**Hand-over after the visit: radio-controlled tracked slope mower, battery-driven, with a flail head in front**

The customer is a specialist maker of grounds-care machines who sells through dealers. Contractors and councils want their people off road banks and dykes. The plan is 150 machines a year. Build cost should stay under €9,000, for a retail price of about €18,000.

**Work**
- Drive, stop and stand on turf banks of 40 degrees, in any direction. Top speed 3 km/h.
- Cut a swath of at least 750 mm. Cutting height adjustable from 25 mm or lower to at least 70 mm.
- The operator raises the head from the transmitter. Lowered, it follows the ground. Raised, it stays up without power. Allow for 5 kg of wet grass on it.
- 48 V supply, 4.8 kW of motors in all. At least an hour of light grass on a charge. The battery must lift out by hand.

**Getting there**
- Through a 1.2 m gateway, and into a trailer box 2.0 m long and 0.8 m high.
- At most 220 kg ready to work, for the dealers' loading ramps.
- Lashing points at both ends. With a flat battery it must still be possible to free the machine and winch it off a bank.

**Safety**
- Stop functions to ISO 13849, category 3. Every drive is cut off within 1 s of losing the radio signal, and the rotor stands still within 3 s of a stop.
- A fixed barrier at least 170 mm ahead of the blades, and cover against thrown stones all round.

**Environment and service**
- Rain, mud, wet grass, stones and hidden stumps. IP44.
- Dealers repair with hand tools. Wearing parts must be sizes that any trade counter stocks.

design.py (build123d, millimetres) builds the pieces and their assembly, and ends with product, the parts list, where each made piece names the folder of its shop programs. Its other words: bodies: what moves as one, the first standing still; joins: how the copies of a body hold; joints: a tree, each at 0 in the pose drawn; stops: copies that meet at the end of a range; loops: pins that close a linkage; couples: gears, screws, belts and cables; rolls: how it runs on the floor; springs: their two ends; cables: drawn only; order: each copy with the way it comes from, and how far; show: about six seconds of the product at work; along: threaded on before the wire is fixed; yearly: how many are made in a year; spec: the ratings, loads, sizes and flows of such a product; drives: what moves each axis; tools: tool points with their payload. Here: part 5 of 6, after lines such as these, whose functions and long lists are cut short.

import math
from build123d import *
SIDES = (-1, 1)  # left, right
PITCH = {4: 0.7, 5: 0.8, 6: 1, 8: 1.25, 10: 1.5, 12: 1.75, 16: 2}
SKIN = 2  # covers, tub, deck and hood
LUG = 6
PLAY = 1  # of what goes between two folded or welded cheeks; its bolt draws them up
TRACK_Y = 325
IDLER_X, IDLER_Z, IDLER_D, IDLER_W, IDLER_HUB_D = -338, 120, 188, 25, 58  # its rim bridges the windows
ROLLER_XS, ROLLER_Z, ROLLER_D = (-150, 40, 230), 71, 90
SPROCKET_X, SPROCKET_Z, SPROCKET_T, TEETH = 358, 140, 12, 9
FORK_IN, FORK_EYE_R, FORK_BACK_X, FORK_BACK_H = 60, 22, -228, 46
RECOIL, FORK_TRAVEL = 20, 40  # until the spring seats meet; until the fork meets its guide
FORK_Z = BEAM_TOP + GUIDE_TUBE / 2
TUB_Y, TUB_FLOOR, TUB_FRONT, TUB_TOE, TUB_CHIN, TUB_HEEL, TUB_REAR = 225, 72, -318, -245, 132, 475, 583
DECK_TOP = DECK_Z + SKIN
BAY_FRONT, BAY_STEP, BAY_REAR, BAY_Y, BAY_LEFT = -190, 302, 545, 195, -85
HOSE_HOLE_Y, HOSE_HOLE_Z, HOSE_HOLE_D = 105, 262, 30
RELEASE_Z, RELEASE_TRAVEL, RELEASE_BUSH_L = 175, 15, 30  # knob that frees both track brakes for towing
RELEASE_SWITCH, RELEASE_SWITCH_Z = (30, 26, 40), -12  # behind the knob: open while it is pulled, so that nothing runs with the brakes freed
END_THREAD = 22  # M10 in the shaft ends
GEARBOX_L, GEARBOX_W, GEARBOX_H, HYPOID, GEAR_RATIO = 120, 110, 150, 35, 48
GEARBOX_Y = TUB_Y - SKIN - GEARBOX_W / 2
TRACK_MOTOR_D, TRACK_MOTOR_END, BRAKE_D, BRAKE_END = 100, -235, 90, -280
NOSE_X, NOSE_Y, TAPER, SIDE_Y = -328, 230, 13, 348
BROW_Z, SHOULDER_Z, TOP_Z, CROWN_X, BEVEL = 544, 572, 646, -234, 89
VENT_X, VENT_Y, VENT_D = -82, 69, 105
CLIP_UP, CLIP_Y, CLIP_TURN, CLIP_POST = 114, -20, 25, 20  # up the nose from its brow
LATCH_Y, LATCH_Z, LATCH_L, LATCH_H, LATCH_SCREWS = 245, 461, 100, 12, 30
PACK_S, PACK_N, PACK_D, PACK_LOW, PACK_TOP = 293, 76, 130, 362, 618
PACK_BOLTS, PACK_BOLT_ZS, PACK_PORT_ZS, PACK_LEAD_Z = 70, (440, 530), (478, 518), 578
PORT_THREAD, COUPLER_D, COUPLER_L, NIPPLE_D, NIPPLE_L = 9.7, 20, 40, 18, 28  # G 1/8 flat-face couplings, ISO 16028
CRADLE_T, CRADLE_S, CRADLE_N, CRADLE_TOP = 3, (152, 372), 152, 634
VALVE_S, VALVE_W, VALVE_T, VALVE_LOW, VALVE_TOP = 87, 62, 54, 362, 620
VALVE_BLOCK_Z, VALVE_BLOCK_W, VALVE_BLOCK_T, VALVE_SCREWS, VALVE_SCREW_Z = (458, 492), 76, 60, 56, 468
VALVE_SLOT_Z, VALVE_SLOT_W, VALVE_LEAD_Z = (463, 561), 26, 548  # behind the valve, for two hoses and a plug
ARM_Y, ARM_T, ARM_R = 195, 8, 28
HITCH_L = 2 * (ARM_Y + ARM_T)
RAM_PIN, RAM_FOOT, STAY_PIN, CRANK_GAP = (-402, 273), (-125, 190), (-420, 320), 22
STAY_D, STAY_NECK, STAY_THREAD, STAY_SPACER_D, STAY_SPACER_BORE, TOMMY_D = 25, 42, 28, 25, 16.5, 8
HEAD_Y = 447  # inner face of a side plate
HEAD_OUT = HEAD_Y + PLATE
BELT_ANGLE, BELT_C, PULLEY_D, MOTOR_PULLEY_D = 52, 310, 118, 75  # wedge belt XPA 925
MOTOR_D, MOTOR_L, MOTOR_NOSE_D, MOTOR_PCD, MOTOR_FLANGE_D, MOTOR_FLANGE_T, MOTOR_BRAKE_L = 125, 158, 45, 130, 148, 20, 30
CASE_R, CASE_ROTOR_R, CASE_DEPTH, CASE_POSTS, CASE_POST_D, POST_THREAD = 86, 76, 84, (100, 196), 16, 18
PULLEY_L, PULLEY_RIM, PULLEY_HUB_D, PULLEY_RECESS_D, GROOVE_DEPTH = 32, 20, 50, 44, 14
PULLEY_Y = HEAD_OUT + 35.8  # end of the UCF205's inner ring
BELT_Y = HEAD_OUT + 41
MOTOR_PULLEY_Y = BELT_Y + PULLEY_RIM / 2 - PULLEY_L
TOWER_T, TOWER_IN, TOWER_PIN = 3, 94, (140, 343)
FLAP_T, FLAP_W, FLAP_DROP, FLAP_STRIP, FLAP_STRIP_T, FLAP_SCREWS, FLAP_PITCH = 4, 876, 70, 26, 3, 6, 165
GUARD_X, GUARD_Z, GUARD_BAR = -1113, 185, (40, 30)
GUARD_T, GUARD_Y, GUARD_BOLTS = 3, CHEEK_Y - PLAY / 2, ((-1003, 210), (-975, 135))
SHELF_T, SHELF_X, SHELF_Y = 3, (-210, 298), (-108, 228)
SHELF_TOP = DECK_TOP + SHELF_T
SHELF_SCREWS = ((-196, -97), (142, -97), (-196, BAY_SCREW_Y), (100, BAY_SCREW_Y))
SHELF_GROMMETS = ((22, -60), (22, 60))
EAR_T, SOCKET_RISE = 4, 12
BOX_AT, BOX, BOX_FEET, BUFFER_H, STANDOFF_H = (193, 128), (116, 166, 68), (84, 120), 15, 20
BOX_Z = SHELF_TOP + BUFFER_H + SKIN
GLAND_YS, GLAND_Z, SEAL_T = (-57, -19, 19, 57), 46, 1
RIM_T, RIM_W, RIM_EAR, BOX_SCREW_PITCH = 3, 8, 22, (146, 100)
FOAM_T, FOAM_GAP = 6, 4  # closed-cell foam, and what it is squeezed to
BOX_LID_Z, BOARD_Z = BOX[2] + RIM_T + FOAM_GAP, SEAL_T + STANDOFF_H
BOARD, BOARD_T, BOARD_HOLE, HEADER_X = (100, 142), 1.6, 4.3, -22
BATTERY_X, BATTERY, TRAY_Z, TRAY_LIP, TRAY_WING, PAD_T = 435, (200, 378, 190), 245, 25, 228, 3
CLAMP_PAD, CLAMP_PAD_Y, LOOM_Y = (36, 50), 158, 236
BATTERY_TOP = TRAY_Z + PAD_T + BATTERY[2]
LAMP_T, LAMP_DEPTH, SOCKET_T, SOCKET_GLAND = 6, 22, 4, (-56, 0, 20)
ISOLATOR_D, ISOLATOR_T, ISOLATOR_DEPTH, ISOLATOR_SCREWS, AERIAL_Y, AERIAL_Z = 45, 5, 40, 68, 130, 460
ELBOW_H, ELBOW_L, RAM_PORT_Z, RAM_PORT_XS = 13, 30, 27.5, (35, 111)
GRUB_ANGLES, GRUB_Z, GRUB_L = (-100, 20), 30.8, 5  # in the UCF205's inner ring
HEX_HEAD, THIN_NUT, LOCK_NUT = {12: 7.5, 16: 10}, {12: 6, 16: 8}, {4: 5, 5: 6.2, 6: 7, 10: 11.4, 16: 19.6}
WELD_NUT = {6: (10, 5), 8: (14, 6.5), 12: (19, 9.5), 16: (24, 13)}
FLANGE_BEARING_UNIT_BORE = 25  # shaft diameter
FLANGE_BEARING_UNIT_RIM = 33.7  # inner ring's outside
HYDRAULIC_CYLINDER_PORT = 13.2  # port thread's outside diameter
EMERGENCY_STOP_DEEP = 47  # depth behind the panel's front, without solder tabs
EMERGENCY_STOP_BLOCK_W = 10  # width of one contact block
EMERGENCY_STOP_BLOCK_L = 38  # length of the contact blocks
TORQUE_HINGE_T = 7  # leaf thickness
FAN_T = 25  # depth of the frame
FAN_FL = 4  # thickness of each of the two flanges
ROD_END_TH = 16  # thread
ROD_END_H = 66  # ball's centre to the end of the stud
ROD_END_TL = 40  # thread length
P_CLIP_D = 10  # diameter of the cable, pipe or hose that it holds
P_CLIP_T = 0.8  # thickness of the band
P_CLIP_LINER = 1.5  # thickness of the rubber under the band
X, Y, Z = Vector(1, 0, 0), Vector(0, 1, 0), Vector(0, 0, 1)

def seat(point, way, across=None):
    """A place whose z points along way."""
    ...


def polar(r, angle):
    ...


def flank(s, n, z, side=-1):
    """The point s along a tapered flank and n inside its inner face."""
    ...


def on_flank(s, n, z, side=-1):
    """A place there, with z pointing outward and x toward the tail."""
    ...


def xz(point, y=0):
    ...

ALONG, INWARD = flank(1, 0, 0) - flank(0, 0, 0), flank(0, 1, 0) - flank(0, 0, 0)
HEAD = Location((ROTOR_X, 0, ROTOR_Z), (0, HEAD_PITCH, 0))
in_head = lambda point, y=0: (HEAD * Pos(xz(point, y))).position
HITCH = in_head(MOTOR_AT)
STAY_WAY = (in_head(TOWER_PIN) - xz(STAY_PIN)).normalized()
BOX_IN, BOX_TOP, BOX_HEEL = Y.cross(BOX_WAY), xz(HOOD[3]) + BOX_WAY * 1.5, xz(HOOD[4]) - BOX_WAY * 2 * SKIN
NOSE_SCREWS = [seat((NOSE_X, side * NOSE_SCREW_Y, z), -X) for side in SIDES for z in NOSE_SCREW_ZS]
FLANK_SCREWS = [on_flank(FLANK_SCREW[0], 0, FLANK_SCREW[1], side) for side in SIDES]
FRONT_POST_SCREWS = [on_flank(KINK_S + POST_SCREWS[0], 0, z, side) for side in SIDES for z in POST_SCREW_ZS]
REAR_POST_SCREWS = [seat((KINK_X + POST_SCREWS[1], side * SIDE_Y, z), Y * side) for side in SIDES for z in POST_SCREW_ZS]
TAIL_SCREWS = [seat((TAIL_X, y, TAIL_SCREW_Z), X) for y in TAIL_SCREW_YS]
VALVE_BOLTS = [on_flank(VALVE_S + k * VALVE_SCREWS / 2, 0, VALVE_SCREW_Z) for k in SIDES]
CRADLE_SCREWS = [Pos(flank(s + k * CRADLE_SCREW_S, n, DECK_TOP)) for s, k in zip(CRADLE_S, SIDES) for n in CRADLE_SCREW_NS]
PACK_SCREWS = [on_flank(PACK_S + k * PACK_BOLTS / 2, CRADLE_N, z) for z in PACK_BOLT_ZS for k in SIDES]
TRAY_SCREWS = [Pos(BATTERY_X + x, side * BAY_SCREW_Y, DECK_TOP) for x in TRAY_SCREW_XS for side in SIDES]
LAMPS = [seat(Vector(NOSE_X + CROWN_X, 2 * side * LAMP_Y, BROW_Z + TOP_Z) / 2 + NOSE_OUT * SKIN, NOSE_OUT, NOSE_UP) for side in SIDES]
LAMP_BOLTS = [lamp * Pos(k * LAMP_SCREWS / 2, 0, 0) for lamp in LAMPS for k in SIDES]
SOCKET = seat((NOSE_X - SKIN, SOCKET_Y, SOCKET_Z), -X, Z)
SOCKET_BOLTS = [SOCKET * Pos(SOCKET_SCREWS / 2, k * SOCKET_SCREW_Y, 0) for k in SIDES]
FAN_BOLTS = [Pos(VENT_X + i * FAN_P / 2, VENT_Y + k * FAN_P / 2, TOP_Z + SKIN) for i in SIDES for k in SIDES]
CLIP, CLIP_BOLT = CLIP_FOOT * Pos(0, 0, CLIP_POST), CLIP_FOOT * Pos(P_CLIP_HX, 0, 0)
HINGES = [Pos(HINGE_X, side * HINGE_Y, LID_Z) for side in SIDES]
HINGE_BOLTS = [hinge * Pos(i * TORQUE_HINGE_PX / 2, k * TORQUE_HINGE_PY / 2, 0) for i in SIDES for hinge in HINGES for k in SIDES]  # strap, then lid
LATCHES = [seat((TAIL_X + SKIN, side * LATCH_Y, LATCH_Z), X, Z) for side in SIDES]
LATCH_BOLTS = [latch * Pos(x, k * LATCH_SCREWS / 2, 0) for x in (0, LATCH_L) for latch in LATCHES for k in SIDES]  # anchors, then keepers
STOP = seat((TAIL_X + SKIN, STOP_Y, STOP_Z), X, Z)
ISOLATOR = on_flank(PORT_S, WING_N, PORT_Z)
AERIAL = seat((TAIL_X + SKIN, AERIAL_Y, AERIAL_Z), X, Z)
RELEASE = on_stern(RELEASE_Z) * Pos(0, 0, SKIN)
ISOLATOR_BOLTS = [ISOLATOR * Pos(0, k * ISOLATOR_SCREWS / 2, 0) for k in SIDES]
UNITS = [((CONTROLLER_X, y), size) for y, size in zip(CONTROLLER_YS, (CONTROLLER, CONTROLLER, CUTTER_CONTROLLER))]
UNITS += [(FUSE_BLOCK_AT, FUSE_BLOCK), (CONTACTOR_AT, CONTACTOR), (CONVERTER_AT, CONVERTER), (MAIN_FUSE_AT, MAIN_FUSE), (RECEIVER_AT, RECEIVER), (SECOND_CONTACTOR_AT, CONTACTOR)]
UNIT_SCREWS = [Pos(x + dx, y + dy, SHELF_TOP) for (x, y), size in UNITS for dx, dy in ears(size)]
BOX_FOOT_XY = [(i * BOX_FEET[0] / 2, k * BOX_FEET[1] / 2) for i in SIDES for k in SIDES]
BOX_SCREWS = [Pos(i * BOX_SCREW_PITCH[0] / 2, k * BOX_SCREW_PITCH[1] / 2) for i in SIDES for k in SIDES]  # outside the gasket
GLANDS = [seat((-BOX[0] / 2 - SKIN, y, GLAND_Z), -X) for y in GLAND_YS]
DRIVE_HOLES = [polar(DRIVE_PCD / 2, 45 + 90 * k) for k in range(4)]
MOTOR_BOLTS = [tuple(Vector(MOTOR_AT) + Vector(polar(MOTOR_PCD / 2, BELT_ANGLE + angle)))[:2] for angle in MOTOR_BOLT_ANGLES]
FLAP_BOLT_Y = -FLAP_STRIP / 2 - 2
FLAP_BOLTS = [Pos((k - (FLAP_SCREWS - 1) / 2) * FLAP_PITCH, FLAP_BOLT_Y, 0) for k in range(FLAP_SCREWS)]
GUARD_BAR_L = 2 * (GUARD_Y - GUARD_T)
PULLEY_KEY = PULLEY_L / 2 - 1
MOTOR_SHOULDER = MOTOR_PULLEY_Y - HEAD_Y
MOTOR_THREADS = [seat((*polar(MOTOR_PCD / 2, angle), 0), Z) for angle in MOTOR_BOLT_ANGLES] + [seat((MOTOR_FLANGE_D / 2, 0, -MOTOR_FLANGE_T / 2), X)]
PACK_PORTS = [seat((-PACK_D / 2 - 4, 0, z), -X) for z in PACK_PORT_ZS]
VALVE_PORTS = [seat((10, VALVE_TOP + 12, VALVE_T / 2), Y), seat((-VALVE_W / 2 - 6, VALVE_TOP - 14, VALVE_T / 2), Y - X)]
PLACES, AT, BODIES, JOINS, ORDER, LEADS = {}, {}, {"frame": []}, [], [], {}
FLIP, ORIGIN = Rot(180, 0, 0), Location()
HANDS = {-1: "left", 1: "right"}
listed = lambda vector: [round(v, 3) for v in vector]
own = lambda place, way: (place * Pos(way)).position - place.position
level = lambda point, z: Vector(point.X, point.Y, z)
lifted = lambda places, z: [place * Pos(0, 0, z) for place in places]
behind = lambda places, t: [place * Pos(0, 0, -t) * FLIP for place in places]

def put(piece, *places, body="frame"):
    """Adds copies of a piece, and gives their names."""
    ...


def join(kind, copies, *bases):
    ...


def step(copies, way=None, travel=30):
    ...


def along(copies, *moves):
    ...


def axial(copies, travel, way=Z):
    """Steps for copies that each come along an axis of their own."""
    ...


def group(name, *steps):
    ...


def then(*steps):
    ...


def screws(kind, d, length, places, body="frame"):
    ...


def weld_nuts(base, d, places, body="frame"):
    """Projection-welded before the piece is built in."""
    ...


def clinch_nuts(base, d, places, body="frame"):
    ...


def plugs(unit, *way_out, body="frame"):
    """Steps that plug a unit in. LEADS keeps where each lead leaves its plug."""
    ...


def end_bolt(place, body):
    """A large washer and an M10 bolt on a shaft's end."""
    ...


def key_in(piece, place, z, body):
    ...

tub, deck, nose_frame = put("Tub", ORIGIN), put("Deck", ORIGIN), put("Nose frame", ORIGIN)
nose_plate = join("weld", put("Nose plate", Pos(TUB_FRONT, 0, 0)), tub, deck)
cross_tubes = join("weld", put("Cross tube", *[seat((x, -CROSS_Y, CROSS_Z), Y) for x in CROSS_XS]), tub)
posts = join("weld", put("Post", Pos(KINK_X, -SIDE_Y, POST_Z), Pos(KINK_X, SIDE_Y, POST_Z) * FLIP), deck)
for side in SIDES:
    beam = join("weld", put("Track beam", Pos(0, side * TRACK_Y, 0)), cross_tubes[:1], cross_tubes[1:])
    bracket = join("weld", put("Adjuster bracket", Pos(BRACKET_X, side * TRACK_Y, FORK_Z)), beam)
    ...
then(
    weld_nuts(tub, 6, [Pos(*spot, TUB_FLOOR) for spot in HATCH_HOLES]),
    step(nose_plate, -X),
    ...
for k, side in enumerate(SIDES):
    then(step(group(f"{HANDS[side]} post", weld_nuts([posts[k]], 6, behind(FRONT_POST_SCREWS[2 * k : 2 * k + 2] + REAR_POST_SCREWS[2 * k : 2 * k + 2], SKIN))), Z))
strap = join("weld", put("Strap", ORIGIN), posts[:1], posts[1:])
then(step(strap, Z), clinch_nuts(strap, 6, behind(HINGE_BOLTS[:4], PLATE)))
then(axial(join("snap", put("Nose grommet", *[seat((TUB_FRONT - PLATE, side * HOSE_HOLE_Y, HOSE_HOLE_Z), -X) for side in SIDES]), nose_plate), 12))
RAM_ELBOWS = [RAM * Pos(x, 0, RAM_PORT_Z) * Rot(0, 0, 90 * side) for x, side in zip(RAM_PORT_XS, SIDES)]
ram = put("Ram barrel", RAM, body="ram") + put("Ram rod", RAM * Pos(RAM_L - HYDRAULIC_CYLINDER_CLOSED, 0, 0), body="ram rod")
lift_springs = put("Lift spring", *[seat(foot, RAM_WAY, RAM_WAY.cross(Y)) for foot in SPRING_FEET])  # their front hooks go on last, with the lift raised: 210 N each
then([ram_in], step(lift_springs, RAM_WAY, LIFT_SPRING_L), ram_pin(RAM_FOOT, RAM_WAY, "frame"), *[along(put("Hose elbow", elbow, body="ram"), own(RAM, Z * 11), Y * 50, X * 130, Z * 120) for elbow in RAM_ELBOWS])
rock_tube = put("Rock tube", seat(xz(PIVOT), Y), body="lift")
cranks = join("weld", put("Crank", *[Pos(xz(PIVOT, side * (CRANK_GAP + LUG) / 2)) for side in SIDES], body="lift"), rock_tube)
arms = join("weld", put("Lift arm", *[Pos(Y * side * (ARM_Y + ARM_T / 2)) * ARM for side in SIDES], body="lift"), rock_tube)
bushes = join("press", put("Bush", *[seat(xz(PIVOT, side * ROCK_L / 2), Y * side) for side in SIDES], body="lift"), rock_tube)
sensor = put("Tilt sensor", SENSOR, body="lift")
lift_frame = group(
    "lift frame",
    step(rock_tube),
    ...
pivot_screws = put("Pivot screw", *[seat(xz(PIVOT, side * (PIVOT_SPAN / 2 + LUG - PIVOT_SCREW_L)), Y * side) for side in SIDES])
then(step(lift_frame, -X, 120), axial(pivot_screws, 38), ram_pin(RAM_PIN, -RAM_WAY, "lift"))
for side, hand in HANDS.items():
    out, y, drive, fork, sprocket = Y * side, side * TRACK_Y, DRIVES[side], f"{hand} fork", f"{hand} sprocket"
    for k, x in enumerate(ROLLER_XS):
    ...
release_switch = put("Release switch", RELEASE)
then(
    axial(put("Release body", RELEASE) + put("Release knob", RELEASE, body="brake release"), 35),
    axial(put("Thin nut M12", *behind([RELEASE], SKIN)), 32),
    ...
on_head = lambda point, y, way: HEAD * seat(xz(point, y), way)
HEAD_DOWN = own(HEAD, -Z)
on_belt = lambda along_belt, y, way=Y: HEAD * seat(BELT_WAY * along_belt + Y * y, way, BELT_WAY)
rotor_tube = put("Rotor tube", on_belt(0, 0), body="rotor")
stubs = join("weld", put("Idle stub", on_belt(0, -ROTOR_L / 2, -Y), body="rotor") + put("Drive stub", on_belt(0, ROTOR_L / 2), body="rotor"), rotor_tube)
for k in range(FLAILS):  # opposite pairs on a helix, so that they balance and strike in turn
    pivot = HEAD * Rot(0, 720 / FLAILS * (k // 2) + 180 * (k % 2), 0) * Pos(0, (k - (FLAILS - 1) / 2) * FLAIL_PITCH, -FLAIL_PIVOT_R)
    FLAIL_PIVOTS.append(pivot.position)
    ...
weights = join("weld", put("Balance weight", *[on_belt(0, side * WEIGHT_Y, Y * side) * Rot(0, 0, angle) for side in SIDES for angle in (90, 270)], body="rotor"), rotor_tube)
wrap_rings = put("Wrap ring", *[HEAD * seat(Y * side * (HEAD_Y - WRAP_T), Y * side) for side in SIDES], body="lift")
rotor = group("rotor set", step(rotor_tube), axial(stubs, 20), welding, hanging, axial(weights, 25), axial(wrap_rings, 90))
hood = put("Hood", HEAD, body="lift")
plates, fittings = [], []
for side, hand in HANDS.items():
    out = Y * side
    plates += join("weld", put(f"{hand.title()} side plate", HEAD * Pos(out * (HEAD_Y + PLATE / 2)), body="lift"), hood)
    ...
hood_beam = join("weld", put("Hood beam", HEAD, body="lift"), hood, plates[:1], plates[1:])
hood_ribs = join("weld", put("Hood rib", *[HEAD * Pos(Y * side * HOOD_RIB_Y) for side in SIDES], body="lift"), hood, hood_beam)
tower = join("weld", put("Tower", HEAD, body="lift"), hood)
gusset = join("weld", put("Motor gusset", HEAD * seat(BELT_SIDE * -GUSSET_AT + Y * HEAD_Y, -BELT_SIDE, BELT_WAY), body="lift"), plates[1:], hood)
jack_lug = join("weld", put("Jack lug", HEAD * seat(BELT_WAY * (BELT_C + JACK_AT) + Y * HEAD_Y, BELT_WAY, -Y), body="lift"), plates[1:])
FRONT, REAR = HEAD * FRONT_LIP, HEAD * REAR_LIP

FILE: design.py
BAR_FACE = Plane(origin=(GUARD_X - GUARD_BAR[0] / 2, 0, GUARD_Z + FLAP_BOLT_Y), x_dir=Y, z_dir=-X).location
guard_arms = put("Guard arm", *[Pos(Y * side * (GUARD_Y - GUARD_T / 2)) for side in SIDES], body="lift")
guard_bar = join("weld", put("Guard bar", seat((GUARD_X, -GUARD_BAR_L / 2, GUARD_Z), Y), body="lift"), guard_arms[:1], guard_arms[1:])
guard = step(guard_bar) + step(join("weld", put("Guard visor", ORIGIN, body="lift"), guard_bar, guard_arms[:1], guard_arms[1:]), Z)
for arm, (side, hand) in zip(guard_arms, HANDS.items()):
    guard += step(group(f"{hand} guard arm", weld_nuts([arm], 8, [seat(xz(spot, side * GUARD_BAR_L / 2), Y * -side) for spot in GUARD_BOLTS], "lift")), Y * side)
lip_bolts, bar_bolts, rear_bolts = [[face * bolt for bolt in FLAP_BOLTS] for face in (FRONT, BAR_FACE, REAR)]
apron = axial(put("Apron", FRONT, body="lift"), 20) + axial(put("Flap strip", FRONT * Pos(0, 0, FLAP_T), body="lift"), 20)
apron += screws("Button screw", 6, 20, behind(lip_bolts, SKIN), "lift") + axial(put("Lock nut M6", *lifted(lip_bolts, FLAP_T + FLAP_STRIP_T), body="lift"), 14)
guards = step(group("guard", guard), -X, 200) + screws("Flange bolt", 8, 16, [seat(xz(spot, side * HEAD_Y), Y * side) for spot in GUARD_BOLTS for side in SIDES], "lift")
guards += axial(put("Curtain", BAR_FACE, body="lift"), 20) + axial(put("Flap strip", BAR_FACE * Pos(0, 0, FLAP_T), body="lift"), 20)
guards += screws("Button screw", 6, 60, lifted(bar_bolts, FLAP_T + FLAP_STRIP_T), "lift") + axial(put("Lock nut M6", *behind(bar_bolts, GUARD_BAR[0]), body="lift"), 15)
guards += axial(put("Flap", REAR, body="lift"), 20) + axial(put("Flap strip", REAR * Pos(0, 0, FLAP_T), body="lift"), 20)
guards += screws("Button screw", 6, 16, lifted(rear_bolts, FLAP_T + FLAP_STRIP_T), "lift")


def stay_bolt(spot, outside, length):
    place = seat(spot - Y * outside / 2, -Y)
    return screws("Bolt", 16, length, [place], "lift") + axial(put("Lock nut M16", *behind([place], outside), body="lift"), 32)


STAY_TOP = in_head(TOWER_PIN)
steps = step(put("Stay", seat((STAY_TOP + xz(STAY_PIN)) / 2, STAY_WAY, Y.cross(STAY_WAY)), body="lift"))
for name, eye, nut, spot, way in (("upper", "Rod end", "Thin nut M16", STAY_TOP, STAY_WAY), ("lower", "Left-hand rod end", "Left-hand nut", xz(STAY_PIN), -STAY_WAY)):
    place = seat(spot, way, Y.cross(way))
    eye = put(f"{eye} body", place, body="lift") + put(f"{eye} ball", place, body="lift")
    steps += step(group(f"{name} rod end", step(eye), step(put(nut, place * Pos(0, 0, -STAY_NECK), body="lift"), -way, 35)), way)
stay = group("stay set", steps)
stay_spacers = join("weld", put("Stay spacer", *[seat(STAY_TOP + Y * side * TOWER_IN / 2, Y * -side) for side in SIDES], body="lift"), tower)

place = on_belt(BELT_C, HEAD_Y)
cutter_motor = put("Cutter motor housing", place, body="lift")
parts = cutter_motor + put("Cutter motor stator", place, body="lift") + put("Cutter brake", place, body="lift") + put("Cutter motor rotor", place, body="cutter motor")
head = group(
    "head",
    weld_nuts(hood, 6, behind(rear_bolts, SKIN), "lift"),
    step(hood_ribs, own(HEAD, BOX_IN)),
    step(hood_beam, own(HEAD, BOX_IN), 70),
    *[step([plate], Y * side) for plate, side in zip(plates, SIDES)],
    step(tower + join("weld", put("Hitch lug", *[HEAD * Pos(Y * side * (ARM_Y - PLAY - LUG / 2)) for side in SIDES], body="lift"), hood), -HEAD_DOWN),
    step(stay_spacers, X, 70),
    step(gusset + jack_lug, -Y),
    step(put("Case post", *[on_belt(spot, HEAD_OUT + CASE_DEPTH / 2) for spot in CASE_POSTS], body="lift"), Y),
    *[screws("Flange bolt", 8, 16, [on_belt(spot, HEAD_Y, -Y)], "lift") for spot in CASE_POSTS],
    apron,
    step(rotor, HEAD_DOWN, 260),
    fittings,
    guards,
    step(stay, X, 90),
    stay_bolt(STAY_TOP, TOWER_IN + 2 * TOWER_T, 130),
    along(parts, Y * -(MOTOR_SHOULDER + PULLEY_L), HEAD_DOWN * -200),
    plugs(cutter_motor, body="lift"),
)
then(
    step(head, -X, 150),
    step(put("Hitch bar", seat(HITCH, Y), body="lift"), -Y, HITCH_L),
    *[end_bolt(seat(HITCH + Y * side * HITCH_L / 2, Y * side), "lift") for side in SIDES],
    stay_bolt(xz(STAY_PIN), CRANK_GAP + 2 * LUG, 60),
    screws("Flange bolt", 8, 16, [on_head(spot, HEAD_OUT, Y) for spot in MOTOR_BOLTS], "lift"),  # tightened when the belt is taut
)
for piece, place, body in (("Pulley", on_belt(0, PULLEY_Y), "rotor"), ("Motor pulley", on_belt(BELT_C, MOTOR_PULLEY_Y), "cutter motor")):
    then(key_in("Key", place, PULLEY_KEY, body), step(put(piece, place, body=body), Y, 60), end_bolt(place * Pos(0, 0, PULLEY_L), body))
case_lid = put("Belt case lid", on_belt(0, HEAD_OUT + CASE_DEPTH), body="lift")
then(
    [{"put": put("V-belt", on_belt(0, BELT_Y), body="lift"), "in_place": "wound"}],  # endless: laid on with the motor slid in
    screws("Flange bolt", 8, 30, [AT[jack_lug[0]] * Pos(MOTOR_FLANGE_T / 2, 0, LUG)], "lift"),  # draws the motor out
    step(group("belt case", step(case_lid), step(join("weld", put("Belt case band", on_belt(0, HEAD_OUT), body="lift"), case_lid), -Y)), Y, CASE_DEPTH + 5),
    screws("Flange bolt", 8, 16, [on_belt(spot, HEAD_OUT + CASE_DEPTH + SKIN) for spot in CASE_POSTS], "lift"),
)

# Power pack and isolator
PACK, VALVE = Location(flank(PACK_S, PACK_N, 0), (0, 0, -TAPER)), on_flank(VALVE_S, -SKIN, 0)
cradle, pack, isolator = put("Pump cradle", ORIGIN), put("Power pack", PACK), put("Isolator body", ISOLATOR)
cradle_set = group(
    "cradle",
    step(cradle),
    clinch_nuts(cradle, 5, behind(ISOLATOR_BOLTS, CRADLE_T)),
    axial(join("snap", put("Grommet", on_flank(PACK_S, CRADLE_N, PACK_LEAD_Z), *[seat(flank(CRADLE_S[0], PACK_N, z), ALONG) for z in PACK_PORT_ZS]), cradle), 12),
    step(isolator + put("Isolator knob", ISOLATOR, body="isolator"), -INWARD, 60),
    screws("Button screw", 5, 10, lifted(ISOLATOR_BOLTS, ISOLATOR_T)),
    plugs(isolator),
)
couplings = [step(put("Oil coupler", PACK * port) + put("Oil nipple", PACK * port * Pos(0, 0, COUPLER_L)), -ALONG, 10) for port in PACK_PORTS]
then(
    step(cradle_set, Z, 340),
    screws("Button screw", 6, 12, lifted(CRADLE_SCREWS, CRADLE_T)),
    step(group("pack", step(pack), *couplings), -INWARD, 170),
    screws("Flange bolt", 8, 16, behind(PACK_SCREWS, CRADLE_T)),
    plugs(pack),
)

# Electrics
BOX_PLACE = Pos(*BOX_AT, BOX_Z)
shelf, box, box_lid = put("Shelf", Pos(0, 0, DECK_TOP)), put("Control box", BOX_PLACE), put("Control lid", BOX_PLACE * Pos(0, 0, BOX_LID_Z))
box_rim = join("weld", put("Control rim", BOX_PLACE * Pos(0, 0, BOX[2])), box)
rim_screws = [BOX_PLACE * Pos(0, 0, BOX[2] + RIM_T) * screw for screw in BOX_SCREWS]
feet = [Pos(BOX_AT[0] + x, BOX_AT[1] + y, SHELF_TOP) for x, y in BOX_FOOT_XY]
glands = [BOX_PLACE * gland for gland in GLANDS]
names = ["Motor controller", "Motor controller", "Cutter controller", "Fuse block", "Contactor", "Converter", "Main fuse", "Receiver", "Second contactor"]
units = [put(name, Pos(*spot, SHELF_TOP)) for name, (spot, _) in zip(names, UNITS)]
box_set = group(
    "box",
    step(box),
    step(box_rim, Z),
    clinch_nuts(box_rim, 4, behind(rim_screws, RIM_T)),
    *[step(put("Gland body", gland) + put("Gland seal", gland) + put("Gland dome nut", gland), -X, 12) for gland in glands],
    step(put("Gland locknut", *glands), X, 10),
)
lid_set = group("box lid", step(box_lid), step(join("glue", put("Control gasket", BOX_PLACE * Pos(0, 0, BOX_LID_Z - FOAM_T)), box_lid), -Z))
shelf_set = group(
    "shelf",
    step(shelf),
    clinch_nuts(shelf, 5, behind(UNIT_SCREWS, SHELF_T)),
    axial(join("snap", put("Grommet", *[Pos(*spot, SHELF_TOP) for spot in SHELF_GROMMETS]), shelf), 12),
    *[step(put("Buffer foot", foot) + put("Buffer rubber", foot) + put("Buffer top", foot), Z, 15) for foot in feet],
    axial(put("Lock nut M4", *behind(feet, SHELF_T)), 10),
    step(sum(units, []), Z, 80),
    screws("Button screw", 5, 10, lifted(UNIT_SCREWS, EAR_T)),
    step(box_set, Z, 100),
    axial(put("Bonded seal", *lifted(feet, BUFFER_H + SKIN)), 75),
    axial(put("Standoff", *lifted(feet, BUFFER_H + SKIN + SEAL_T)), 75),
    along(put("Control board", BOX_PLACE * Pos(0, 0, BOARD_Z)), Z * 4, X * 6, Z * 55),
    screws("Button screw", 4, 10, lifted(feet, BUFFER_H + SKIN + BOARD_Z + BOARD_T)),
    step(put("Lid spacer", *rim_screws), Z, 10),
    step(lid_set, Z),
    screws("Button screw", 4, 12, lifted(rim_screws, FOAM_GAP + RIM_T)),
    *[plugs(unit) for unit in units],
)
then(along(shelf_set, Z * 35, X * 450), screws("Button screw", 6, 12, [Pos(*spot, SHELF_TOP) for spot in SHELF_SCREWS]))
tray, battery = put("Battery tray", Pos(BATTERY_X, 0, 0)), put("Battery", Pos(BATTERY_X, 0, TRAY_Z + PAD_T))
clamp = put("Battery clamp", Pos(BATTERY_X, 0, 0))
pads = join("glue", put("Clamp pad", *[Pos(BATTERY_X, side * CLAMP_PAD_Y, BATTERY_TOP + FOAM_GAP - FOAM_T) for side in SIDES]), clamp)
clamp_set = group("clamp", step(clamp), step(pads, -Z))
then(
    step(tray, Z, 100),
    screws("Button screw", 6, 12, lifted(TRAY_SCREWS[:2] + TRAY_SCREWS[4:], SKIN)),
    step(join("glue", put("Battery pad", Pos(BATTERY_X, 0, TRAY_Z)), tray), Z, 100),
    step(battery, Z, 100),
    step(clamp_set, Z, 170),
    screws("Button screw", 6, 12, lifted(TRAY_SCREWS[2:4], 2 * SKIN)),
    plugs(battery),
)

# Covers, TIG welded
FAN = Pos(VENT_X, VENT_Y, TOP_Z - SKIN) * FLIP


def fan_screws(places, sheets, length):
    """Their nuts lie between the fan's two flanges."""
    nuts = put("Lock nut M4", *behind(places, sheets + FAN_FL))
    return sum([step([nut], level(AT[nut].position - FAN.position, 0), 15) for nut in nuts], []) + screws("Button screw", 4, length, places)


fan_leads, nose_socket = put("Fan leads", FAN), put("Nose socket", SOCKET)
fan = put("Fan frame", FAN) + fan_leads + put("Fan rotor", FAN, body="fan")
bonnet = put("Bonnet", ORIGIN)
flanks = join("weld", put("Left flank", ORIGIN) + put("Right flank", ORIGIN), bonnet)
steps = step(bonnet) + step(flanks[:1], -Y) + step(flanks[1:], Y) + step(join("weld", put("Pod", ORIGIN), flanks[1:]), Y)
steps += clinch_nuts(bonnet, 4, behind(LAMP_BOLTS, SKIN)) + clinch_nuts(bonnet, 5, behind(SOCKET_BOLTS + [CLIP_BOLT], SKIN))
for place in LAMPS:
    lamp = put("Lamp housing", place)
    steps += axial(lamp + join("glue", put("Lamp lens", place), lamp), 40) + plugs(lamp)
front_cover = group(
    "front cover",
    steps,
    screws("Button screw", 4, 10, lifted(LAMP_BOLTS, LAMP_T)),
    axial(nose_socket, 20),
    plugs(nose_socket),
    screws("Button screw", 5, 10, lifted(SOCKET_BOLTS, SOCKET_T)),
    axial(put("Clip post", CLIP_BOLT), 10),
    axial(put("Hose clip", CLIP) + put("Hose clip liner", CLIP), 20),
    screws("Button screw", 5, 30, lifted([CLIP_BOLT], CLIP_POST + 2 * P_CLIP_T + 0.2)),
    step(put("Fan guard", FAN * FLIP), -Z),
    step(group("fan set", step(fan), step(put("Fan guard", FAN * Pos(0, 0, FAN_T)), -Z), fan_screws(behind(FAN_BOLTS, 3 * SKIN + FAN_T), SKIN, 12)), -Z),
    fan_screws(FAN_BOLTS, 2 * SKIN, 16),
    plugs(fan_leads),
)
# For service the two couplings are parted through the pack's window, and the valve is laid aside with its hoses; lamps, fan and cutter unplug, and no oil is lost.
valve_head = put("Valve head", VALVE)
valve = group("valve", step(put("Valve block", VALVE) + valve_head + put("Valve coil", VALVE)), plugs(valve_head))
then(
    along(front_cover, X * -20, Z * 70, X * -30, Z * 290),
    screws("Button screw", 6, 12, lifted(NOSE_SCREWS + FLANK_SCREWS + FRONT_POST_SCREWS, SKIN)),
    step(valve, -INWARD, 40),
    screws("Cap screw", 6, 70, lifted(VALVE_BOLTS, SKIN + VALVE_BLOCK_T)),
)
wall, lid = put("Rear wall", ORIGIN), put("Lid", ORIGIN, body="lid")

tail = group(
    "tail",
    step(wall),
    clinch_nuts(wall, 5, behind(LATCH_BOLTS[:4], SKIN)),
    step(join("clamp", put("Edge trim", ORIGIN), wall), Z),
    step(put("Stop button body", STOP) + put("Stop button head", STOP, body="stop button"), X),
    step(put("Stop button nut", STOP), -X),
    step(put("Stop button contacts", STOP), -X),
    step(put("Aerial", AERIAL), X),
    axial(put("Thin nut M12", *behind([AERIAL], SKIN)), 15),
)
then(step(tail, X, 400), screws("Button screw", 6, 12, lifted(REAR_POST_SCREWS + TAIL_SCREWS, SKIN)))
lid_set = group(
    "lid set",
    step(lid),
    clinch_nuts(lid, 6, behind(HINGE_BOLTS[4:], SKIN), "lid"),
    clinch_nuts(lid, 5, behind(LATCH_BOLTS[4:], SKIN), "lid"),
    axial(put("Latch keeper", *[latch * Pos(LATCH_L, 0, 0) for latch in LATCHES], body="lid"), 20),
    screws("Button screw", 5, 10, lifted(LATCH_BOLTS[4:], SKIN), "lid"),
)
then(
    step(lid_set, Z, 110),
    *[step(put("Hinge fixed leaf", hinge) + put("Hinge pin", hinge) + put("Hinge moving leaf", hinge, body="lid"), Z) for hinge in HINGES],
    screws("Countersunk screw", 6, 16, lifted(HINGE_BOLTS[:4], TORQUE_HINGE_T + 0.35)),
    screws("Countersunk screw", 6, 16, lifted(HINGE_BOLTS[4:], TORQUE_HINGE_T + 0.35), "lid"),
    *[step(put("Latch anchor", latch) + put("Latch strap", latch, body=f"{hand} latch"), X) for latch, hand in zip(LATCHES, HANDS.values())],
    screws("Button screw", 5, 10, lifted(LATCH_BOLTS[:4], SKIN)),
)


# Cables and hoses: each is drawn on its own; in the machine they lie tied in looms
BATTERY_CABLE, POWER_CABLE, MOTOR_CABLE = 10.5, 11, 13  # 25 mm2; 2 x 4 mm2; 3 x 4 mm2 and 6 signal cores
CUTTER_SUPPLY_CABLE, CUTTER_CABLE = 17, 20  # 2 x 16 mm2; 3 x 16 mm2 and 8 cores for signals and brake
SIGNAL_CABLE, BOWDEN, HOSE = 4.5, 5, 9


def run(d, *corners, body="frame"):
    """A cable's way from corner to corner, bent round each on three diameters."""
    corners = [Vector(corner) for corner in corners]
    ways = [(b - a).normalized() for a, b in zip(corners, corners[1:])]
    spots = [(corners[0], ways[0])]
    for corner, u, v in zip(corners[1:], ways, ways[1:]):
        cut = 3 * d * math.tan(math.radians(u.get_angle(v)) / 2)
        spots += [(corner - u * cut, u), (corner + v * cut, v)]
    return [[body, listed(point), listed(way)] for point, way in spots + [(corners[-1], ways[-1])]]


def free(*spots, body="frame"):
    """Points and directions of a loose loop."""
    return [[body, listed(point), listed(Vector(way).normalized())] for point, way in spots]


def cable(d, *corners):
    return {"d": d, "finish": "black rubber", "through": run(d, *corners)}


def loop(d, *parts):
    return {"d": d, "finish": "black rubber", "through": sum(parts, [])}


at = lambda place, ahead=0: (place * Pos(0, 0, ahead)).position
lead = lambda unit, socket, ahead=0: at(LEADS[unit if unit[-1].isdigit() else unit + "-1", socket], ahead)
rise = lambda unit, socket, z: [lead(unit, socket), level(lead(unit, socket), z)]
drop = lambda unit, socket, z: rise(unit, socket, z)[::-1]
enter = lambda unit, socket, ahead: [lead(unit, socket, ahead), lead(unit, socket)]


def from_board(gland, slot, z):
    """From a header of the control board through one of the four holes of a gland's seal, and up."""
    dy, dz = [(i * 2.3, k * 2.3) for i in SIDES for k in SIDES][slot]
    header, y = BOX_AT[0] + HEADER_X + dz, BOX_AT[1] + GLAND_YS[gland] + dy
    riser = BOX_AT[0] - BOX[0] / 2 - 55 + dz
    return [(header, y, BOX_Z + BOARD_Z + BOARD_T), (header, y, BOX_Z + GLAND_Z + dz), (riser, y, BOX_Z + GLAND_Z + dz), (riser, y, z)]


def to_motor(k, socket, offset, z, over=0):
    """Down through a grommet of the shelf to a track motor."""
    grommet, end = Vector(SHELF_GROMMETS[k]) + Vector(offset), lead(f"Track motor housing-{k + 1}", socket)
    return [level(grommet, z), level(grommet, end.Z + over), (grommet.X, end.Y, end.Z + over), end - X * 30, end]


def to_ram(k, hole_y, hole_z):
    """From the nose plate to a port of the ram."""
    mouth = RAM_ELBOWS[k] * seat((ELBOW_L, 0, ELBOW_H), X)
    return free(((TUB_FRONT - 12, hole_y, hole_z), X), ((TUB_FRONT + 8, hole_y, hole_z), X)), free((at(mouth), own(mouth, -Z)), body="ram")


SENSOR_DROP, SENSOR_HOLE = Vector(SHELF_GROMMETS[1]) + Vector(6.5, 3), Vector(TUB_FRONT, HOSE_HOLE_Y + 5, HOSE_HOLE_Z - 5)
CLIP_WAY, CLIP_AT = own(CLIP, Y), at(CLIP, P_CLIP_D / 2 + P_CLIP_LINER + P_CLIP_T)
NOSE_GLAND, RELEASE_END = (SOCKET * Pos(SOCKET_GLAND)).position, at(RELEASE, RELEASE_SWITCH_Z - RELEASE_SWITCH[2])
CUTTER_PLUG = LEADS["Cutter motor housing-1", "motor"]
RELEASE_DROP, RELEASE_LEAD = Vector(SHELF_GROMMETS[0]) + Vector(6.5, 3), lead("Release switch", "stop", 40)
BRAKE_LEVERS = [Vector(SPROCKET_X + BRAKE_END - 3, side * (GEARBOX_Y - 6), SPROCKET_Z + HYPOID - BRAKE_D / 2) for side in SIDES]
STOP_TERMINAL = (STOP * Pos(EMERGENCY_STOP_BLOCK_W / 2, -EMERGENCY_STOP_BLOCK_L / 2, 8 - EMERGENCY_STOP_DEEP)).position
hose_a, hose_b = to_ram(0, HOSE_HOLE_Y - 4, HOSE_HOLE_Z + 4), to_ram(1, -HOSE_HOLE_Y, HOSE_HOLE_Z)
CABLES = [
    cable(BATTERY_CABLE, *rise("Battery", "plus", 510), *drop("Main fuse", "feed", 510)),
    cable(BATTERY_CABLE, *rise("Main fuse", "out", lead("Isolator body", "feed").Z), *enter("Isolator body", "feed", 50)),
    cable(BATTERY_CABLE, *rise("Contactor", "feed", lead("Isolator body", "out").Z), *enter("Isolator body", "out", 60)),
    cable(BATTERY_CABLE, *rise("Contactor", "out", 452), *drop("Second contactor", "feed", 452)),
    cable(BATTERY_CABLE, *rise("Second contactor", "out", 512), (68, -34, 512), *drop("Fuse block", "plus", 512)),
    cable(BATTERY_CABLE, *rise("Battery", "minus", 530), *drop("Fuse block", "minus", 530)),
    *[cable(POWER_CABLE, *rise("Fuse block", way, 442), *drop(f"Motor controller-{k + 1}", "supply", 442)) for k, way in enumerate(("left", "right"))],
    cable(CUTTER_SUPPLY_CABLE, *rise("Fuse block", "cutter", 486), *drop("Cutter controller", "supply", 486)),
    cable(POWER_CABLE, *rise("Fuse block", "pump", PACK_LEAD_Z), *enter("Power pack", "motor", 50)),
    *[cable(MOTOR_CABLE, *rise(f"Motor controller-{k + 1}", "motor", 458), *to_motor(k, "motor", (-4, 0), 458)) for k in range(2)],
    cable(CUTTER_CABLE, *rise("Cutter controller", "motor", 490), (-185, 110, 490), *enter("Nose socket", "motor", 35)),
    loop(
        CUTTER_CABLE,
        free((NOSE_GLAND, -Z), ((-368, 127, 274), (-0.35, 0.85, -0.35))),
        free(((-425, 261, 312), (-0.4, 0.8, 0.45)), (at(CUTTER_PLUG), own(CUTTER_PLUG, -Z)), body="lift"),
    ),
    cable(SIGNAL_CABLE, *rise("Contactor", "tap", 420), *drop("Converter", "plus", 420)),
    cable(SIGNAL_CABLE, *rise("Fuse block", "tap", 410), *drop("Converter", "minus", 410)),
    cable(SIGNAL_CABLE, *from_board(0, 3, 416), *drop("Converter", "out", 416)),
    cable(SIGNAL_CABLE, *from_board(0, 1, 430), *[spot - Y * 2.4 for spot in drop("Second contactor", "coil", 430)]),
    cable(SIGNAL_CABLE, *[spot + Y * 2.4 for spot in rise("Second contactor", "coil", 424)], *drop("Contactor", "coil", 424)),  # one lead serves both
    cable(SIGNAL_CABLE, *from_board(0, 0, 410), *drop("Fuse block", "relay", 410)),
    cable(SIGNAL_CABLE, *from_board(0, 2, VALVE_LEAD_Z), *enter("Valve head", "coils", 170)),
    *[cable(SIGNAL_CABLE, *from_board(1, k, z), *to_motor(k, "brake", (6.5, -3), z, 16)) for k, z in enumerate((502, 464))],
    loop(
        SIGNAL_CABLE,
        run(SIGNAL_CABLE, *from_board(1, 2, 470), level(SENSOR_DROP, 470), level(SENSOR_DROP, 282), (SENSOR_DROP.X, SENSOR_HOLE.Y, 282), SENSOR_HOLE + Vector(200, 0, 25), SENSOR_HOLE + X * 60, SENSOR_HOLE - X * 12),
        free((lead("Tilt sensor", "signal", 10), Y), (lead("Tilt sensor", "signal"), Y), body="lift"),
    ),
    cable(SIGNAL_CABLE, *from_board(1, 3, 510), *drop("Cutter controller", "brake", 510)),
    cable(SIGNAL_CABLE, *from_board(2, 2, 518), *drop("Cutter controller", "out", 518)),
    cable(SIGNAL_CABLE, *rise("Cutter controller", "bus", 434), *drop("Motor controller-2", "out", 434)),
    cable(SIGNAL_CABLE, *rise("Motor controller-2", "bus", 420), *drop("Motor controller-1", "out", 420)),
    cable(SIGNAL_CABLE, *rise("Motor controller-1", "bus", 526), *drop("Battery", "bus", 526)),
    cable(SIGNAL_CABLE, *from_board(3, 1, 420), *drop("Receiver", "bus", 420)),
    cable(SIGNAL_CABLE, *from_board(2, 1, 430), *drop("Receiver", "stop", 430)),
    cable(SIGNAL_CABLE, *from_board(2, 0, 420), level(RELEASE_DROP, 420), level(RELEASE_DROP, 225), (BAY_STEP, RELEASE_LEAD.Y, 225), RELEASE_LEAD, lead("Release switch", "stop")),
    cable(SIGNAL_CABLE, *from_board(2, 3, STOP_TERMINAL.Z), *[(x, LOOM_Y + 12, STOP_TERMINAL.Z) for x in (BAY_STEP, STOP_TERMINAL.X)], STOP_TERMINAL),  # round the battery, which lifts out
    cable(SIGNAL_CABLE, *rise("Receiver", "aerial", AERIAL_Z), *[(x, y, AERIAL_Z) for x, y in ((BAY_STEP, LOOM_Y), (BAY_REAR + 15, LOOM_Y), (BAY_REAR + 15, AERIAL_Y))], at(AERIAL, -14)),
    *[cable(SIGNAL_CABLE, *from_board(3, 2 * k, lead(f"Lamp housing-{k + 1}", "lamp", 30).Z), *enter(f"Lamp housing-{k + 1}", "lamp", 30)) for k in range(2)],
    cable(3, *from_board(3, 3, 570), level(lead("Fan leads", "fan", 30), 570), *enter("Fan leads", "fan", 30)),
    *[cable(BOWDEN, RELEASE_END + Y * side * 2.5, at(RELEASE, -90) + Y * side * 2.5, (lever.X + 100, side * 60, lever.Z), (lever.X, side * 60, lever.Z), lever) for side, lever in zip(SIDES, BRAKE_LEVERS)],
    *[cable(HOSE, at(PACK * port, COUPLER_L + NIPPLE_L), flank(VALVE_S, PACK_N, z), at(VALVE * Pos(0, z, -24))) for port, z in zip(PACK_PORTS, PACK_PORT_ZS)],
    loop(
        HOSE,
        free((at(VALVE * VALVE_PORTS[0]), Z), ((-243, -205, 696), (0, 1, 0.05)), (CLIP_AT - CLIP_WAY * 12, CLIP_WAY), (CLIP_AT + CLIP_WAY * 12, CLIP_WAY)),
        free(((-335, 25, 590), (-0.5, 0.2, -0.85)), ((-386, 60, 400), (-0.1, 0.15, -1)), ((-382, 82, 305), (0.25, 0.3, -1))),
        hose_a[0],
        free(((-215, HOSE_HOLE_Y - 4, 252), (1, 0, -0.15))),
        hose_a[1],
    ),
    loop(HOSE, free((at(VALVE * VALVE_PORTS[1]), Z - ALONG), ((-330, -205, 660), (-0.3, 1, 0)), ((-350, -140, 570), (0, 0.2, -1)), ((-374, -HOSE_HOLE_Y, 310), -Z)), *hose_b),
]

STEEL, S355, SHEET, ALLOY, C45, BEARING_STEEL = "mild steel S235", "structural steel S355", "aluminium 5052-H32", "aluminium 6061-T6", "steel C45", "bearing steel 100Cr6"
MADE = [
    (STEEL, "black paint", "Tub, Nose plate, Drive plate, Cross tube, Deck, Post, Strap, Nose frame, Pivot lug, Ram lug, Tow eye, Track beam, Beam rib, Fork guide, Guide yoke, Adjuster bracket"),
    (STEEL, "black paint", "Fork stem, Fork cheek, Fork back, Spring seat, Idler, Idler web, Idler hub, Lift arm, Crank, Left skid, Right skid, Battery clamp"),
    (S355, "black paint", "Rock tube, Guard bar, Guard arm"),
    (STEEL, "black paint", "Rotor tube, Idle stub, Drive stub, Flail lug, Balance weight, Wrap ring, Guard cheek, Guard visor"),
    (STEEL, "white paint", "Hood, Hood beam, Hood rib, Left side plate, Right side plate, Motor gusset, Jack lug, Hitch lug, Tower, Stay spacer"),
    (S355, "zinc steel", "Roller axle"),  # its waist bears the bolt's 35 kN at 230 MPa
    (STEEL, "zinc steel", "Idler axle, Axle collar, Stay, Case post"),
    (STEEL, "bright steel", "Bearing spacer"),
    (C45, "black paint", "Sprocket"),
    (C45, "blackened steel", "Drive shaft"),
    (C45, "black zinc steel", "Sprocket hub"),
    (C45, "zinc steel", "Hitch bar, Ram pin"),
    (C45, "chrome", "Pivot shaft"),
    ("alloy steel 42CrMo4", "blackened steel", "Flail"),
    ("spring steel", "black paint", "Track spring, Lift spring"),
    (ALLOY, "black anodised aluminium", "Roller, Drive housing, Pulley, Motor pulley"),
    (SHEET, "white paint", "Bonnet, Left flank, Right flank, Pod, Rear wall, Lid, Belt case band, Belt case lid"),
    (SHEET, "black paint", "Pump cradle, Fan guard, Hatch, Battery tray, Flap strip"),
    (SHEET, "aluminium", "Shelf, Control box, Control rim, Control lid"),
    ("rubber EPDM", "black rubber", "Flap, Curtain, Apron, Battery pad"),
    ("foam", "black foam", "Control gasket, Clamp pad"),
    ("FR4", "green", "Control board"),
]


def thread(d, start, end, male=False, pitch=None):
    return {"male": male, "d": d, "pitch": pitch or PITCH[d], "from": listed(start), "to": listed(end)}


def unit(name, **parts):
    """The pieces of one bought unit: material, finish, grams and threads of each."""
    return {
        piece.replace("_", " "): {"bought": name, "material": material, "finish": finish, "grams": grams, **({"threads": list(threads)} if threads else {})}
        for piece, (material, finish, grams, *threads) in parts.items()
    }


def fastener(piece, name, material, finish, grams, *threads, **more):
    return {piece: {**unit(name, piece=(material, finish, grams, *threads))["piece"], **more}}


STANDARDS = {"Bolt": "ISO4017", "Cap screw": "ISO4762", "Button screw": "ISO7380", "Countersunk screw": "ISO10642", "Set screw": "ISO4026", "Lock nut": "ISO10511", "Thin nut": "ISO4035", "Washer": "ISO7089", "Clinch nut": "CLINCH"}
PIECES = {name: {"folder": name.lower().replace(" ", "_"), "material": material, "finish": finish} for material, finish, names in MADE for name in names.split(", ")}
PIECES |= {
    name: {"bought": f"{STANDARDS[kind]} {size}", "finish": "black zinc steel" if kind.endswith("screw") else "zinc steel"}
    for name in PLACES for kind, _, size in [name.rpartition(" ")] if kind in STANDARDS
}
for d, length, grams in ((8, 16, 15.9), (8, 20, 17.1), (8, 25, 18.7), (8, 30, 20.3), (10, 20, 27.6), (10, 30, 32.6)):
    name = f"hex flange bolt M{d} x {length}, class 8.8, zinc plated, DIN 6921"
    PIECES |= fastener(f"Flange bolt M{d}x{length}", name, "steel, class 8.8", "zinc steel", grams, thread(d, Z * -2 * PITCH[d], Z * -length, True))
for d, grams in ((6, 2.8), (8, 7.5), (12, 18), (16, 38)):
    PIECES |= fastener(f"Weld nut M{d}", f"square weld nut M{d}, DIN 928, unplated", STEEL, "black paint", grams, thread(d, Z * 0, Z * WELD_NUT[d][1]))
ROD_END_BODY, ROD_END_EYE = ("zinc steel", "zinc steel", 135, thread(ROD_END_TH, Z * -ROD_END_H, Z * (ROD_END_TL - ROD_END_H), True)), ("bearing steel", "chrome", 55)
PIECES |= {
    **unit("sealed ball bearing 6204-2RS C3, 20 x 47 x 14", Wheel_bearing_inner_ring=(BEARING_STEEL, "bright steel", 36), Wheel_bearing_outer_ring=(BEARING_STEEL, "bright steel", 70)),
    **unit("sealed ball bearing 6205-2RS C3, 25 x 52 x 15", Drive_bearing_inner_ring=(BEARING_STEEL, "bright steel", 46), Drive_bearing_outer_ring=(BEARING_STEEL, "bright steel", 82)),
    **fastener("Track", "rubber track 150 x 60 x 33, endless, with steel cords and drive links", "rubber", "black rubber", 7800, flexible=True),
    **unit(
        "gearmotor: brushless motor 48 V 750 W 4500 rpm with Hall sensors, 48:1 hypoid gearbox with a 25 hollow output, 2.5 N m spring brake 24 V with hand release, IP65",
        Gearbox_case=("aluminium A380", "grey paint", 1900, *[thread(8, *[xz(spot, side * (GEARBOX_W / 2 - deep)) for deep in (0, 20)]) for spot in DRIVE_HOLES for side in SIDES]),
        Gearbox_output=("case-hardening steel 16MnCr5", "bright steel", 1100),
        Track_motor_housing=("aluminium A380", "black paint", 850),
        Track_motor_stator=("electrical steel M270-35A", "copper", 1600),
        Track_motor_rotor=("steel", "bright steel", 950),
        Track_brake=("steel", "grey paint", 800),
    ),
    **unit(
        "pull knob with twist lock, M12 bush, two Bowden cables and a clip-on switch block: 2 NC 24 V 6 A, forced open by the pull, IP67",
        Release_body=("brass", "zinc steel", 40, thread(12, Z * 0, Z * -RELEASE_BUSH_L, True)),
        Release_knob=("PA6", "red plastic", 20),
        Release_switch=("PA6", "grey plastic", 40),
    ),
    **unit(
        "brushless motor 48 V 3000 W 4800 rpm, 6 N m, with Hall sensors, thermistor and a 4 N m spring brake 24 V, IP65",
        Cutter_motor_housing=("aluminium A380", "black paint", 1900, *[thread(8, at(hole), at(hole, -MOTOR_FLANGE_T)) for hole in MOTOR_THREADS]),
        Cutter_brake=("steel", "black paint", 750),
        Cutter_motor_stator=("electrical steel M270-35A", "copper", 2700),
        Cutter_motor_rotor=("steel", "bright steel", 2000, thread(10, Z * (MOTOR_SHOULDER + PULLEY_L - 1), Z * (MOTOR_SHOULDER + PULLEY_L - 1 - END_THREAD))),
    ),
    **unit(
        "hydraulic cylinder 25/16 x 60, closed length 247, eye ends for 16 mm pins, 180 bar",
        Ram_barrel=("steel", "black paint", 760, *[thread(HYDRAULIC_CYLINDER_PORT, (x, 0, RAM_PORT_Z), (x, 0, RAM_PORT_Z - 12), pitch=1.337) for x in RAM_PORT_XS]),
        Ram_rod=("steel, hard chromed", "chrome", 505),
    ),
    **fastener("Hose elbow", "adjustable hydraulic elbow G 1/4, 90 degrees", "steel", "zinc steel", 55, thread(HYDRAULIC_CYLINDER_PORT, Z * 0, Z * -10, True, 1.337)),
    **unit(
        "hydraulic power pack 48 V 300 W, 0.3 l/min, relief valve 100 bar, sealed 1 l bladder tank without a breather, for any attitude, IP65",
        Power_pack=(
            "steel", "black paint", 4600,
            *[thread(8, (k * PACK_BOLTS / 2, CRADLE_N - PACK_N, z), (k * PACK_BOLTS / 2, CRADLE_N - PACK_N - 18, z)) for z in PACK_BOLT_ZS for k in SIDES],
            *[thread(PORT_THREAD, at(port), at(port, -10), pitch=0.907) for port in PACK_PORTS],
        ),
    ),
    **unit(
        "flat-face quick coupling, ISO 16028, 250 bar: coupler G 1/8 and nipple with hose tail",
        Oil_coupler=("steel", "zinc steel", 70, thread(PORT_THREAD, Z * 0, Z * -8, True, 0.907)),
        Oil_nipple=("steel", "zinc steel", 35),
    ),
    **unit(
        "hydraulic solenoid valve 4/3 with pilot check valves, and a third solenoid that opens both ports to the tank for float, 24 V 3 x 12 W, IP65",
        Valve_block=("aluminium", "aluminium", 520),
        Valve_head=("steel", "black paint", 770),
        Valve_coil=("steel", "black paint", 520),
    ),
    **unit("lithium-ion battery 48 V 67 Ah, 150 A, with protection board, thermistor, charging socket and CAN, IP65", Battery=("ABS", "dark grey plastic", 19000)),
    **unit("brushless motor controller 48 V, 40 A, 80 A peak, Hall inputs, CAN, potted, IP67", Motor_controller=("aluminium", "aluminium", 620)),
    **unit("brushless motor controller 48 V, 80 A, 150 A peak, Hall inputs, CAN, brake lead passed through, potted, IP67", Cutter_controller=("aluminium", "aluminium", 900)),
    **unit("distribution block 58 V with fuses 2 x 30 A, 80 A and 15 A, and a 20 A pump relay with 24 V coil, IP65", Fuse_block=("PA6", "black plastic", 320)),
    **unit("contactor 60 V DC 150 A, coil 24 V 4 W, with a mirror contact, a precharge resistor across its contacts and a 5 A fused tap on its input, IP66", Contactor=("PA6", "dark grey plastic", 430)),
    **unit("contactor 60 V DC 150 A, coil 24 V 4 W, with a mirror contact and a precharge resistor across its contacts, IP66", Second_contactor=("PA6", "dark grey plastic", 430)),
    **unit("DC-DC converter 48 V to 24 V 5 A, isolated, IP67", Converter=("aluminium", "aluminium", 210)),
    **unit("fuse holder with a 125 A 58 V bolt-down fuse, IP65", Main_fuse=("PA6", "red plastic", 110)),
    **unit("safety radio receiver 2.4 GHz 24 V with CAN and two monitored, force-guided stop relays 6 A, ISO 13849 category 3, IP65", Receiver=("ABS", "blue plastic", 220)),
    **unit("puck aerial 2.4 GHz, M12 stud", Aerial=("ASA", "black plastic", 40, thread(12, Z * 0, Z * -14, True))),
    **unit("battery isolator switch 60 V 150 A, with detents, IP66", Isolator_body=("PA6", "black plastic", 170), Isolator_knob=("PA6", "black plastic", 18)),
    **unit("LED work lamp 24 V 6 W, flush, IP67", Lamp_housing=("aluminium", "black paint", 110), Lamp_lens=("PC", "dark grey plastic", 7)),
    **unit("bulkhead connector 60 V 100 A, 3 power and 8 signal poles, keyed, with angled hood, IP67", Nose_socket=("aluminium", "black paint", 190)),
    **unit("tilt sensor 24 V, 0.5 to 4.5 V output, IP67", Tilt_sensor=("PA6", "black plastic", 40)),
    **unit("coded plug 60 V 150 A, one pole, plus, sealed", Plus_plug=("PA6", "red plastic", 22)),
    **unit("coded plug 60 V 150 A, one pole, minus, sealed", Minus_plug=("PA6", "black plastic", 22)),
    **unit("coded plug 60 V 40 A, 2 poles, sealed", Power_plug=("PA6", "orange plastic", 16)),
    **unit("coded plug 60 V 40 A, 3 power and 6 signal poles, sealed", Motor_plug=("PA6", "orange plastic", 26)),
    **unit("coded plug 60 V 100 A, 2 poles, sealed", Cutter_supply_plug=("PA6", "orange plastic", 40)),
    **unit("coded plug 60 V 100 A, 3 power and 8 signal poles, sealed", Cutter_plug=("PA6", "orange plastic", 55)),
    **unit("coded plug 24 V 5 A, 4 poles, sealed", Signal_plug=("PA6", "black plastic", 6)),
    **unit("coded plug for CAN, 5 poles, sealed", Bus_plug=("PA6", "blue plastic", 6)),
    **unit("coded plug 60 V 5 A, 2 poles, sealed", Tap_plug=("PA6", "orange plastic", 6)),
    **unit("coded coaxial plug 50 ohm, sealed", Coax_plug=("PA6", "black plastic", 4)),
    **fastener("Edge trim", "rubber edge trim 5 x 10 for 2 mm sheet, with a steel clip core", "rubber EPDM", "black rubber", 70, flexible=True),
    **unit("rubber draw latch 115 with T-handle and keeper", Latch_anchor=("stainless steel 304", "black paint", 20), Latch_strap=("rubber EPDM", "black rubber", 26), Latch_keeper=("PA6-GF30", "black plastic", 6)),
    **fastener("Grommet", "push-in rubber grommet for a 30 mm hole, bore 24, 3 mm panel", "rubber", "black rubber", 4.5, flexible=True),
    **fastener("Nose grommet", "push-in rubber grommet for a 30 mm hole, bore 24, 4 mm panel", "rubber", "black rubber", 4.8, flexible=True),
    **unit(
        "four-bolt flange bearing UCF205, bore 25, locked by two M6 grub screws",
        Rotor_bearing_housing=("cast iron", "#3c4238 paint", 640),
        Rotor_bearing_outer_ring=("bearing steel 100Cr6 with rubber seals", "blackened steel", 105),
        Rotor_bearing_inner_ring=("bearing steel 100Cr6", "blackened steel", 86, *[thread(6, (*polar(FLANGE_BEARING_UNIT_RIM / 2, angle), GRUB_Z), (*polar(FLANGE_BEARING_UNIT_BORE / 2, angle), GRUB_Z)) for angle in GRUB_ANGLES]),
    ),
    **unit(
        "emergency stop button 22 mm, 40 mm head, twist release, 2 NC in sealed blocks, IP67",
        Stop_button_body=("pa6", "black plastic", 14, thread(22, Z * -13, Z * -0.5, True, 1.5)),
        Stop_button_head=("pa6", "red plastic", 14),
        Stop_button_nut=("pa6", "grey plastic", 4, thread(22, Z * -8, Z * -2, pitch=1.5)),
        Stop_button_contacts=("pa6", "grey plastic", 28),
    ),
    **unit(
        "torque hinge 60 x 60, left, 5 N m, for M6",
        Hinge_fixed_leaf=("zinc die-cast", "black paint", 101.4),
        Hinge_moving_leaf=("zinc die-cast", "black paint", 83),
        Hinge_pin=("stainless steel 303", "stainless steel", 23.4),
    ),
    **unit(
        "axial fan 120 x 120 x 25, 24 V, 135 m3/h, IP68",
        Fan_frame=("pbt, glass-filled", "black plastic", 101.5),
        Fan_rotor=("pbt, glass-filled, on a steel ring magnet", "dark grey plastic", 70),
        Fan_leads=("copper wire in pvc", "black plastic", 0.2),
    ),
    **unit("rod end M16, male, right-hand, bore 16, 32 kN", Rod_end_body=ROD_END_BODY, Rod_end_ball=ROD_END_EYE),
    **unit("rod end M16, male, left-hand, bore 16, 32 kN", **{"Left-hand rod end body": ROD_END_BODY, "Left-hand rod end ball": ROD_END_EYE}),
    **fastener("Left-hand nut", "thin hexagon nut M16, left-hand, DIN 439", "steel", "zinc steel", 20, thread(16, Z * 0, Z * THIN_NUT[16])),
    **unit(
        "rubber buffer mount 15 x 15 M4, two studs 10 mm",
        Buffer_foot=("zinc steel", "zinc steel", 2.9, thread(4, Z * 0, Z * -10, True)),
        Buffer_rubber=("rubber, 55 shore a", "black rubber", 2.4),
        Buffer_top=("zinc steel", "zinc steel", 2.9, thread(4, Z * BUFFER_H, Z * (BUFFER_H + 10), True)),
    ),
    **unit(
        "cable gland M20 x 1.5 with a seal for 4 cables of 3 to 5 mm, nylon, IP68",
        Gland_body=("pa6", "light grey plastic", 6.5, thread(20, Z, Z * -8, True, 1.5)),
        Gland_seal=("rubber", "black rubber", 2.1),
        Gland_dome_nut=("pa6", "light grey plastic", 4.2),
        Gland_locknut=("pa6", "light grey plastic", 2, thread(20, Z * -2, Z * -8, pitch=1.5)),
    ),
    **unit("P-clip 10 mm, band 12 wide, rubber-lined steel, M5", Hose_clip=("zinc steel", "zinc steel", 5.4), Hose_clip_liner=("rubber", "black rubber", 1.1)),
    **unit("bonded seal M4, 4.1 x 7.2 x 1, nitrile", Bonded_seal=("zinc steel", "zinc steel", 0.2)),
    **unit("aluminium round spacer M4 x 4, plain, outside 8", Lid_spacer=("aluminium", "aluminium", 0.4)),
    **unit("round spacer M5 x 20, plain, outside 10, black", Clip_post=("aluminium", "black anodised aluminium", 3)),
    **unit("hexagon standoff M4 x 20, female-female, 7 across flats, brass", Standoff=("brass", "brass", 5.6, thread(4, Z * 0, Z * 10), thread(4, Z * STANDOFF_H, Z * 10))),
    **unit("rotary shaft seal 35 x 52 x 7, type AS, nbr", Shaft_seal=("rubber", "black rubber", 17.9)),
    **unit("flanged composite bush 20 x 23 x 16.5, flange 30", Bush=("mild steel strip with sintered bronze and PTFE lining", "tin-plated steel", 15.8)),
    **unit("parallel key DIN6885 A 8 x 7 x 25, steel C45", Key=(C45, "bright steel", 10.2)),
    **unit("parallel key DIN6885 A 8 x 7 x 50, steel C45", Drive_key=(C45, "bright steel", 21.2)),
    **unit("large or penny washer ISO7093 M10, 30 x 2.5, zinc steel", Large_washer=("mild steel", "zinc steel", 12.2)),
    **unit("shoulder screw 12 x 40, M10, ISO 7379, 12.9", Shoulder_screw=("alloy steel 12.9", "blackened steel", 57.9, thread(10, Z * -3, Z * -16, True))),
    **unit("shoulder screw 12 x 20, M10, ISO 7379, 12.9", Pivot_screw=("alloy steel 12.9", "blackened steel", 40.1, thread(10, Z * -3, Z * -16, True))),
    **fastener("R-clip", "R-clip 3.2 mm, for 12 to 16 mm pin, DIN11024, zinc-plated", "spring steel", "zinc steel", 8.9, flexible=True),

    **fastener("V-belt", "cogged wedge belt XPA 925, 12.7 x 10", "rubber", "black rubber", 100, flexible=True),
}


def hinge(name, on, point, axis=Y, moves=None, **more):
    return {"name": name, "type": "hinge", "on": on, "moves": moves or name, "at": listed(point), "axis": listed(axis), **more}


def slide(name, on, point, axis, travel, **more):
    return {**hinge(name, on, point, axis, range=travel, **more), "type": "slide"}


JOINTS, COUPLES, DRIVEN = [], [], []
for k, (side, hand) in enumerate(HANDS.items(), 1):
    y, sprocket = side * TRACK_Y, f"{hand} sprocket"
    JOINTS += [
        hinge(sprocket, "frame", (SPROCKET_X, y, SPROCKET_Z), -Y),
        hinge(f"{hand} motor", "frame", (SPROCKET_X - GEARBOX_L, side * GEARBOX_Y, SPROCKET_Z + HYPOID), X),
        slide(f"{hand} fork", "frame", (FORK_BACK_X, y, FORK_Z), X, [0, RECOIL]),  # the recoil; the adjuster also sets the fork forward as the track wears, and back to fit it
        hinge(f"{hand} idler", f"{hand} fork", (IDLER_X, y, IDLER_Z), -Y),
        *[hinge(f"{hand} roller {n}", "frame", (x, y, ROLLER_Z), -Y) for n, x in enumerate(ROLLER_XS, 1)],
        hinge(f"{hand} latch", "frame", at(LATCHES[k - 1], LATCH_H), Y, range=[0, 182], holds_by=[f"Latch strap-{k}", f"Latch keeper-{k}"]),
    ]
    COUPLES += [
        {"follows": f"{hand} motor", "drive": sprocket, "ratio": GEAR_RATIO, "between": [f"Track motor rotor-{k}", f"Gearbox output-{k}"], "unit": True},
        {"follows": f"{hand} idler", "drive": sprocket, "between": [f"Idler-{k}", f"Sprocket-{k}"], "belt": f"Track-{k}"},
    ]
    DRIVEN.append({"joint": sprocket, "by": [f"Track motor stator-{k}", f"Track motor rotor-{k}"], "rated": 68, "peak": 120, "speed": 560, "brake": True})
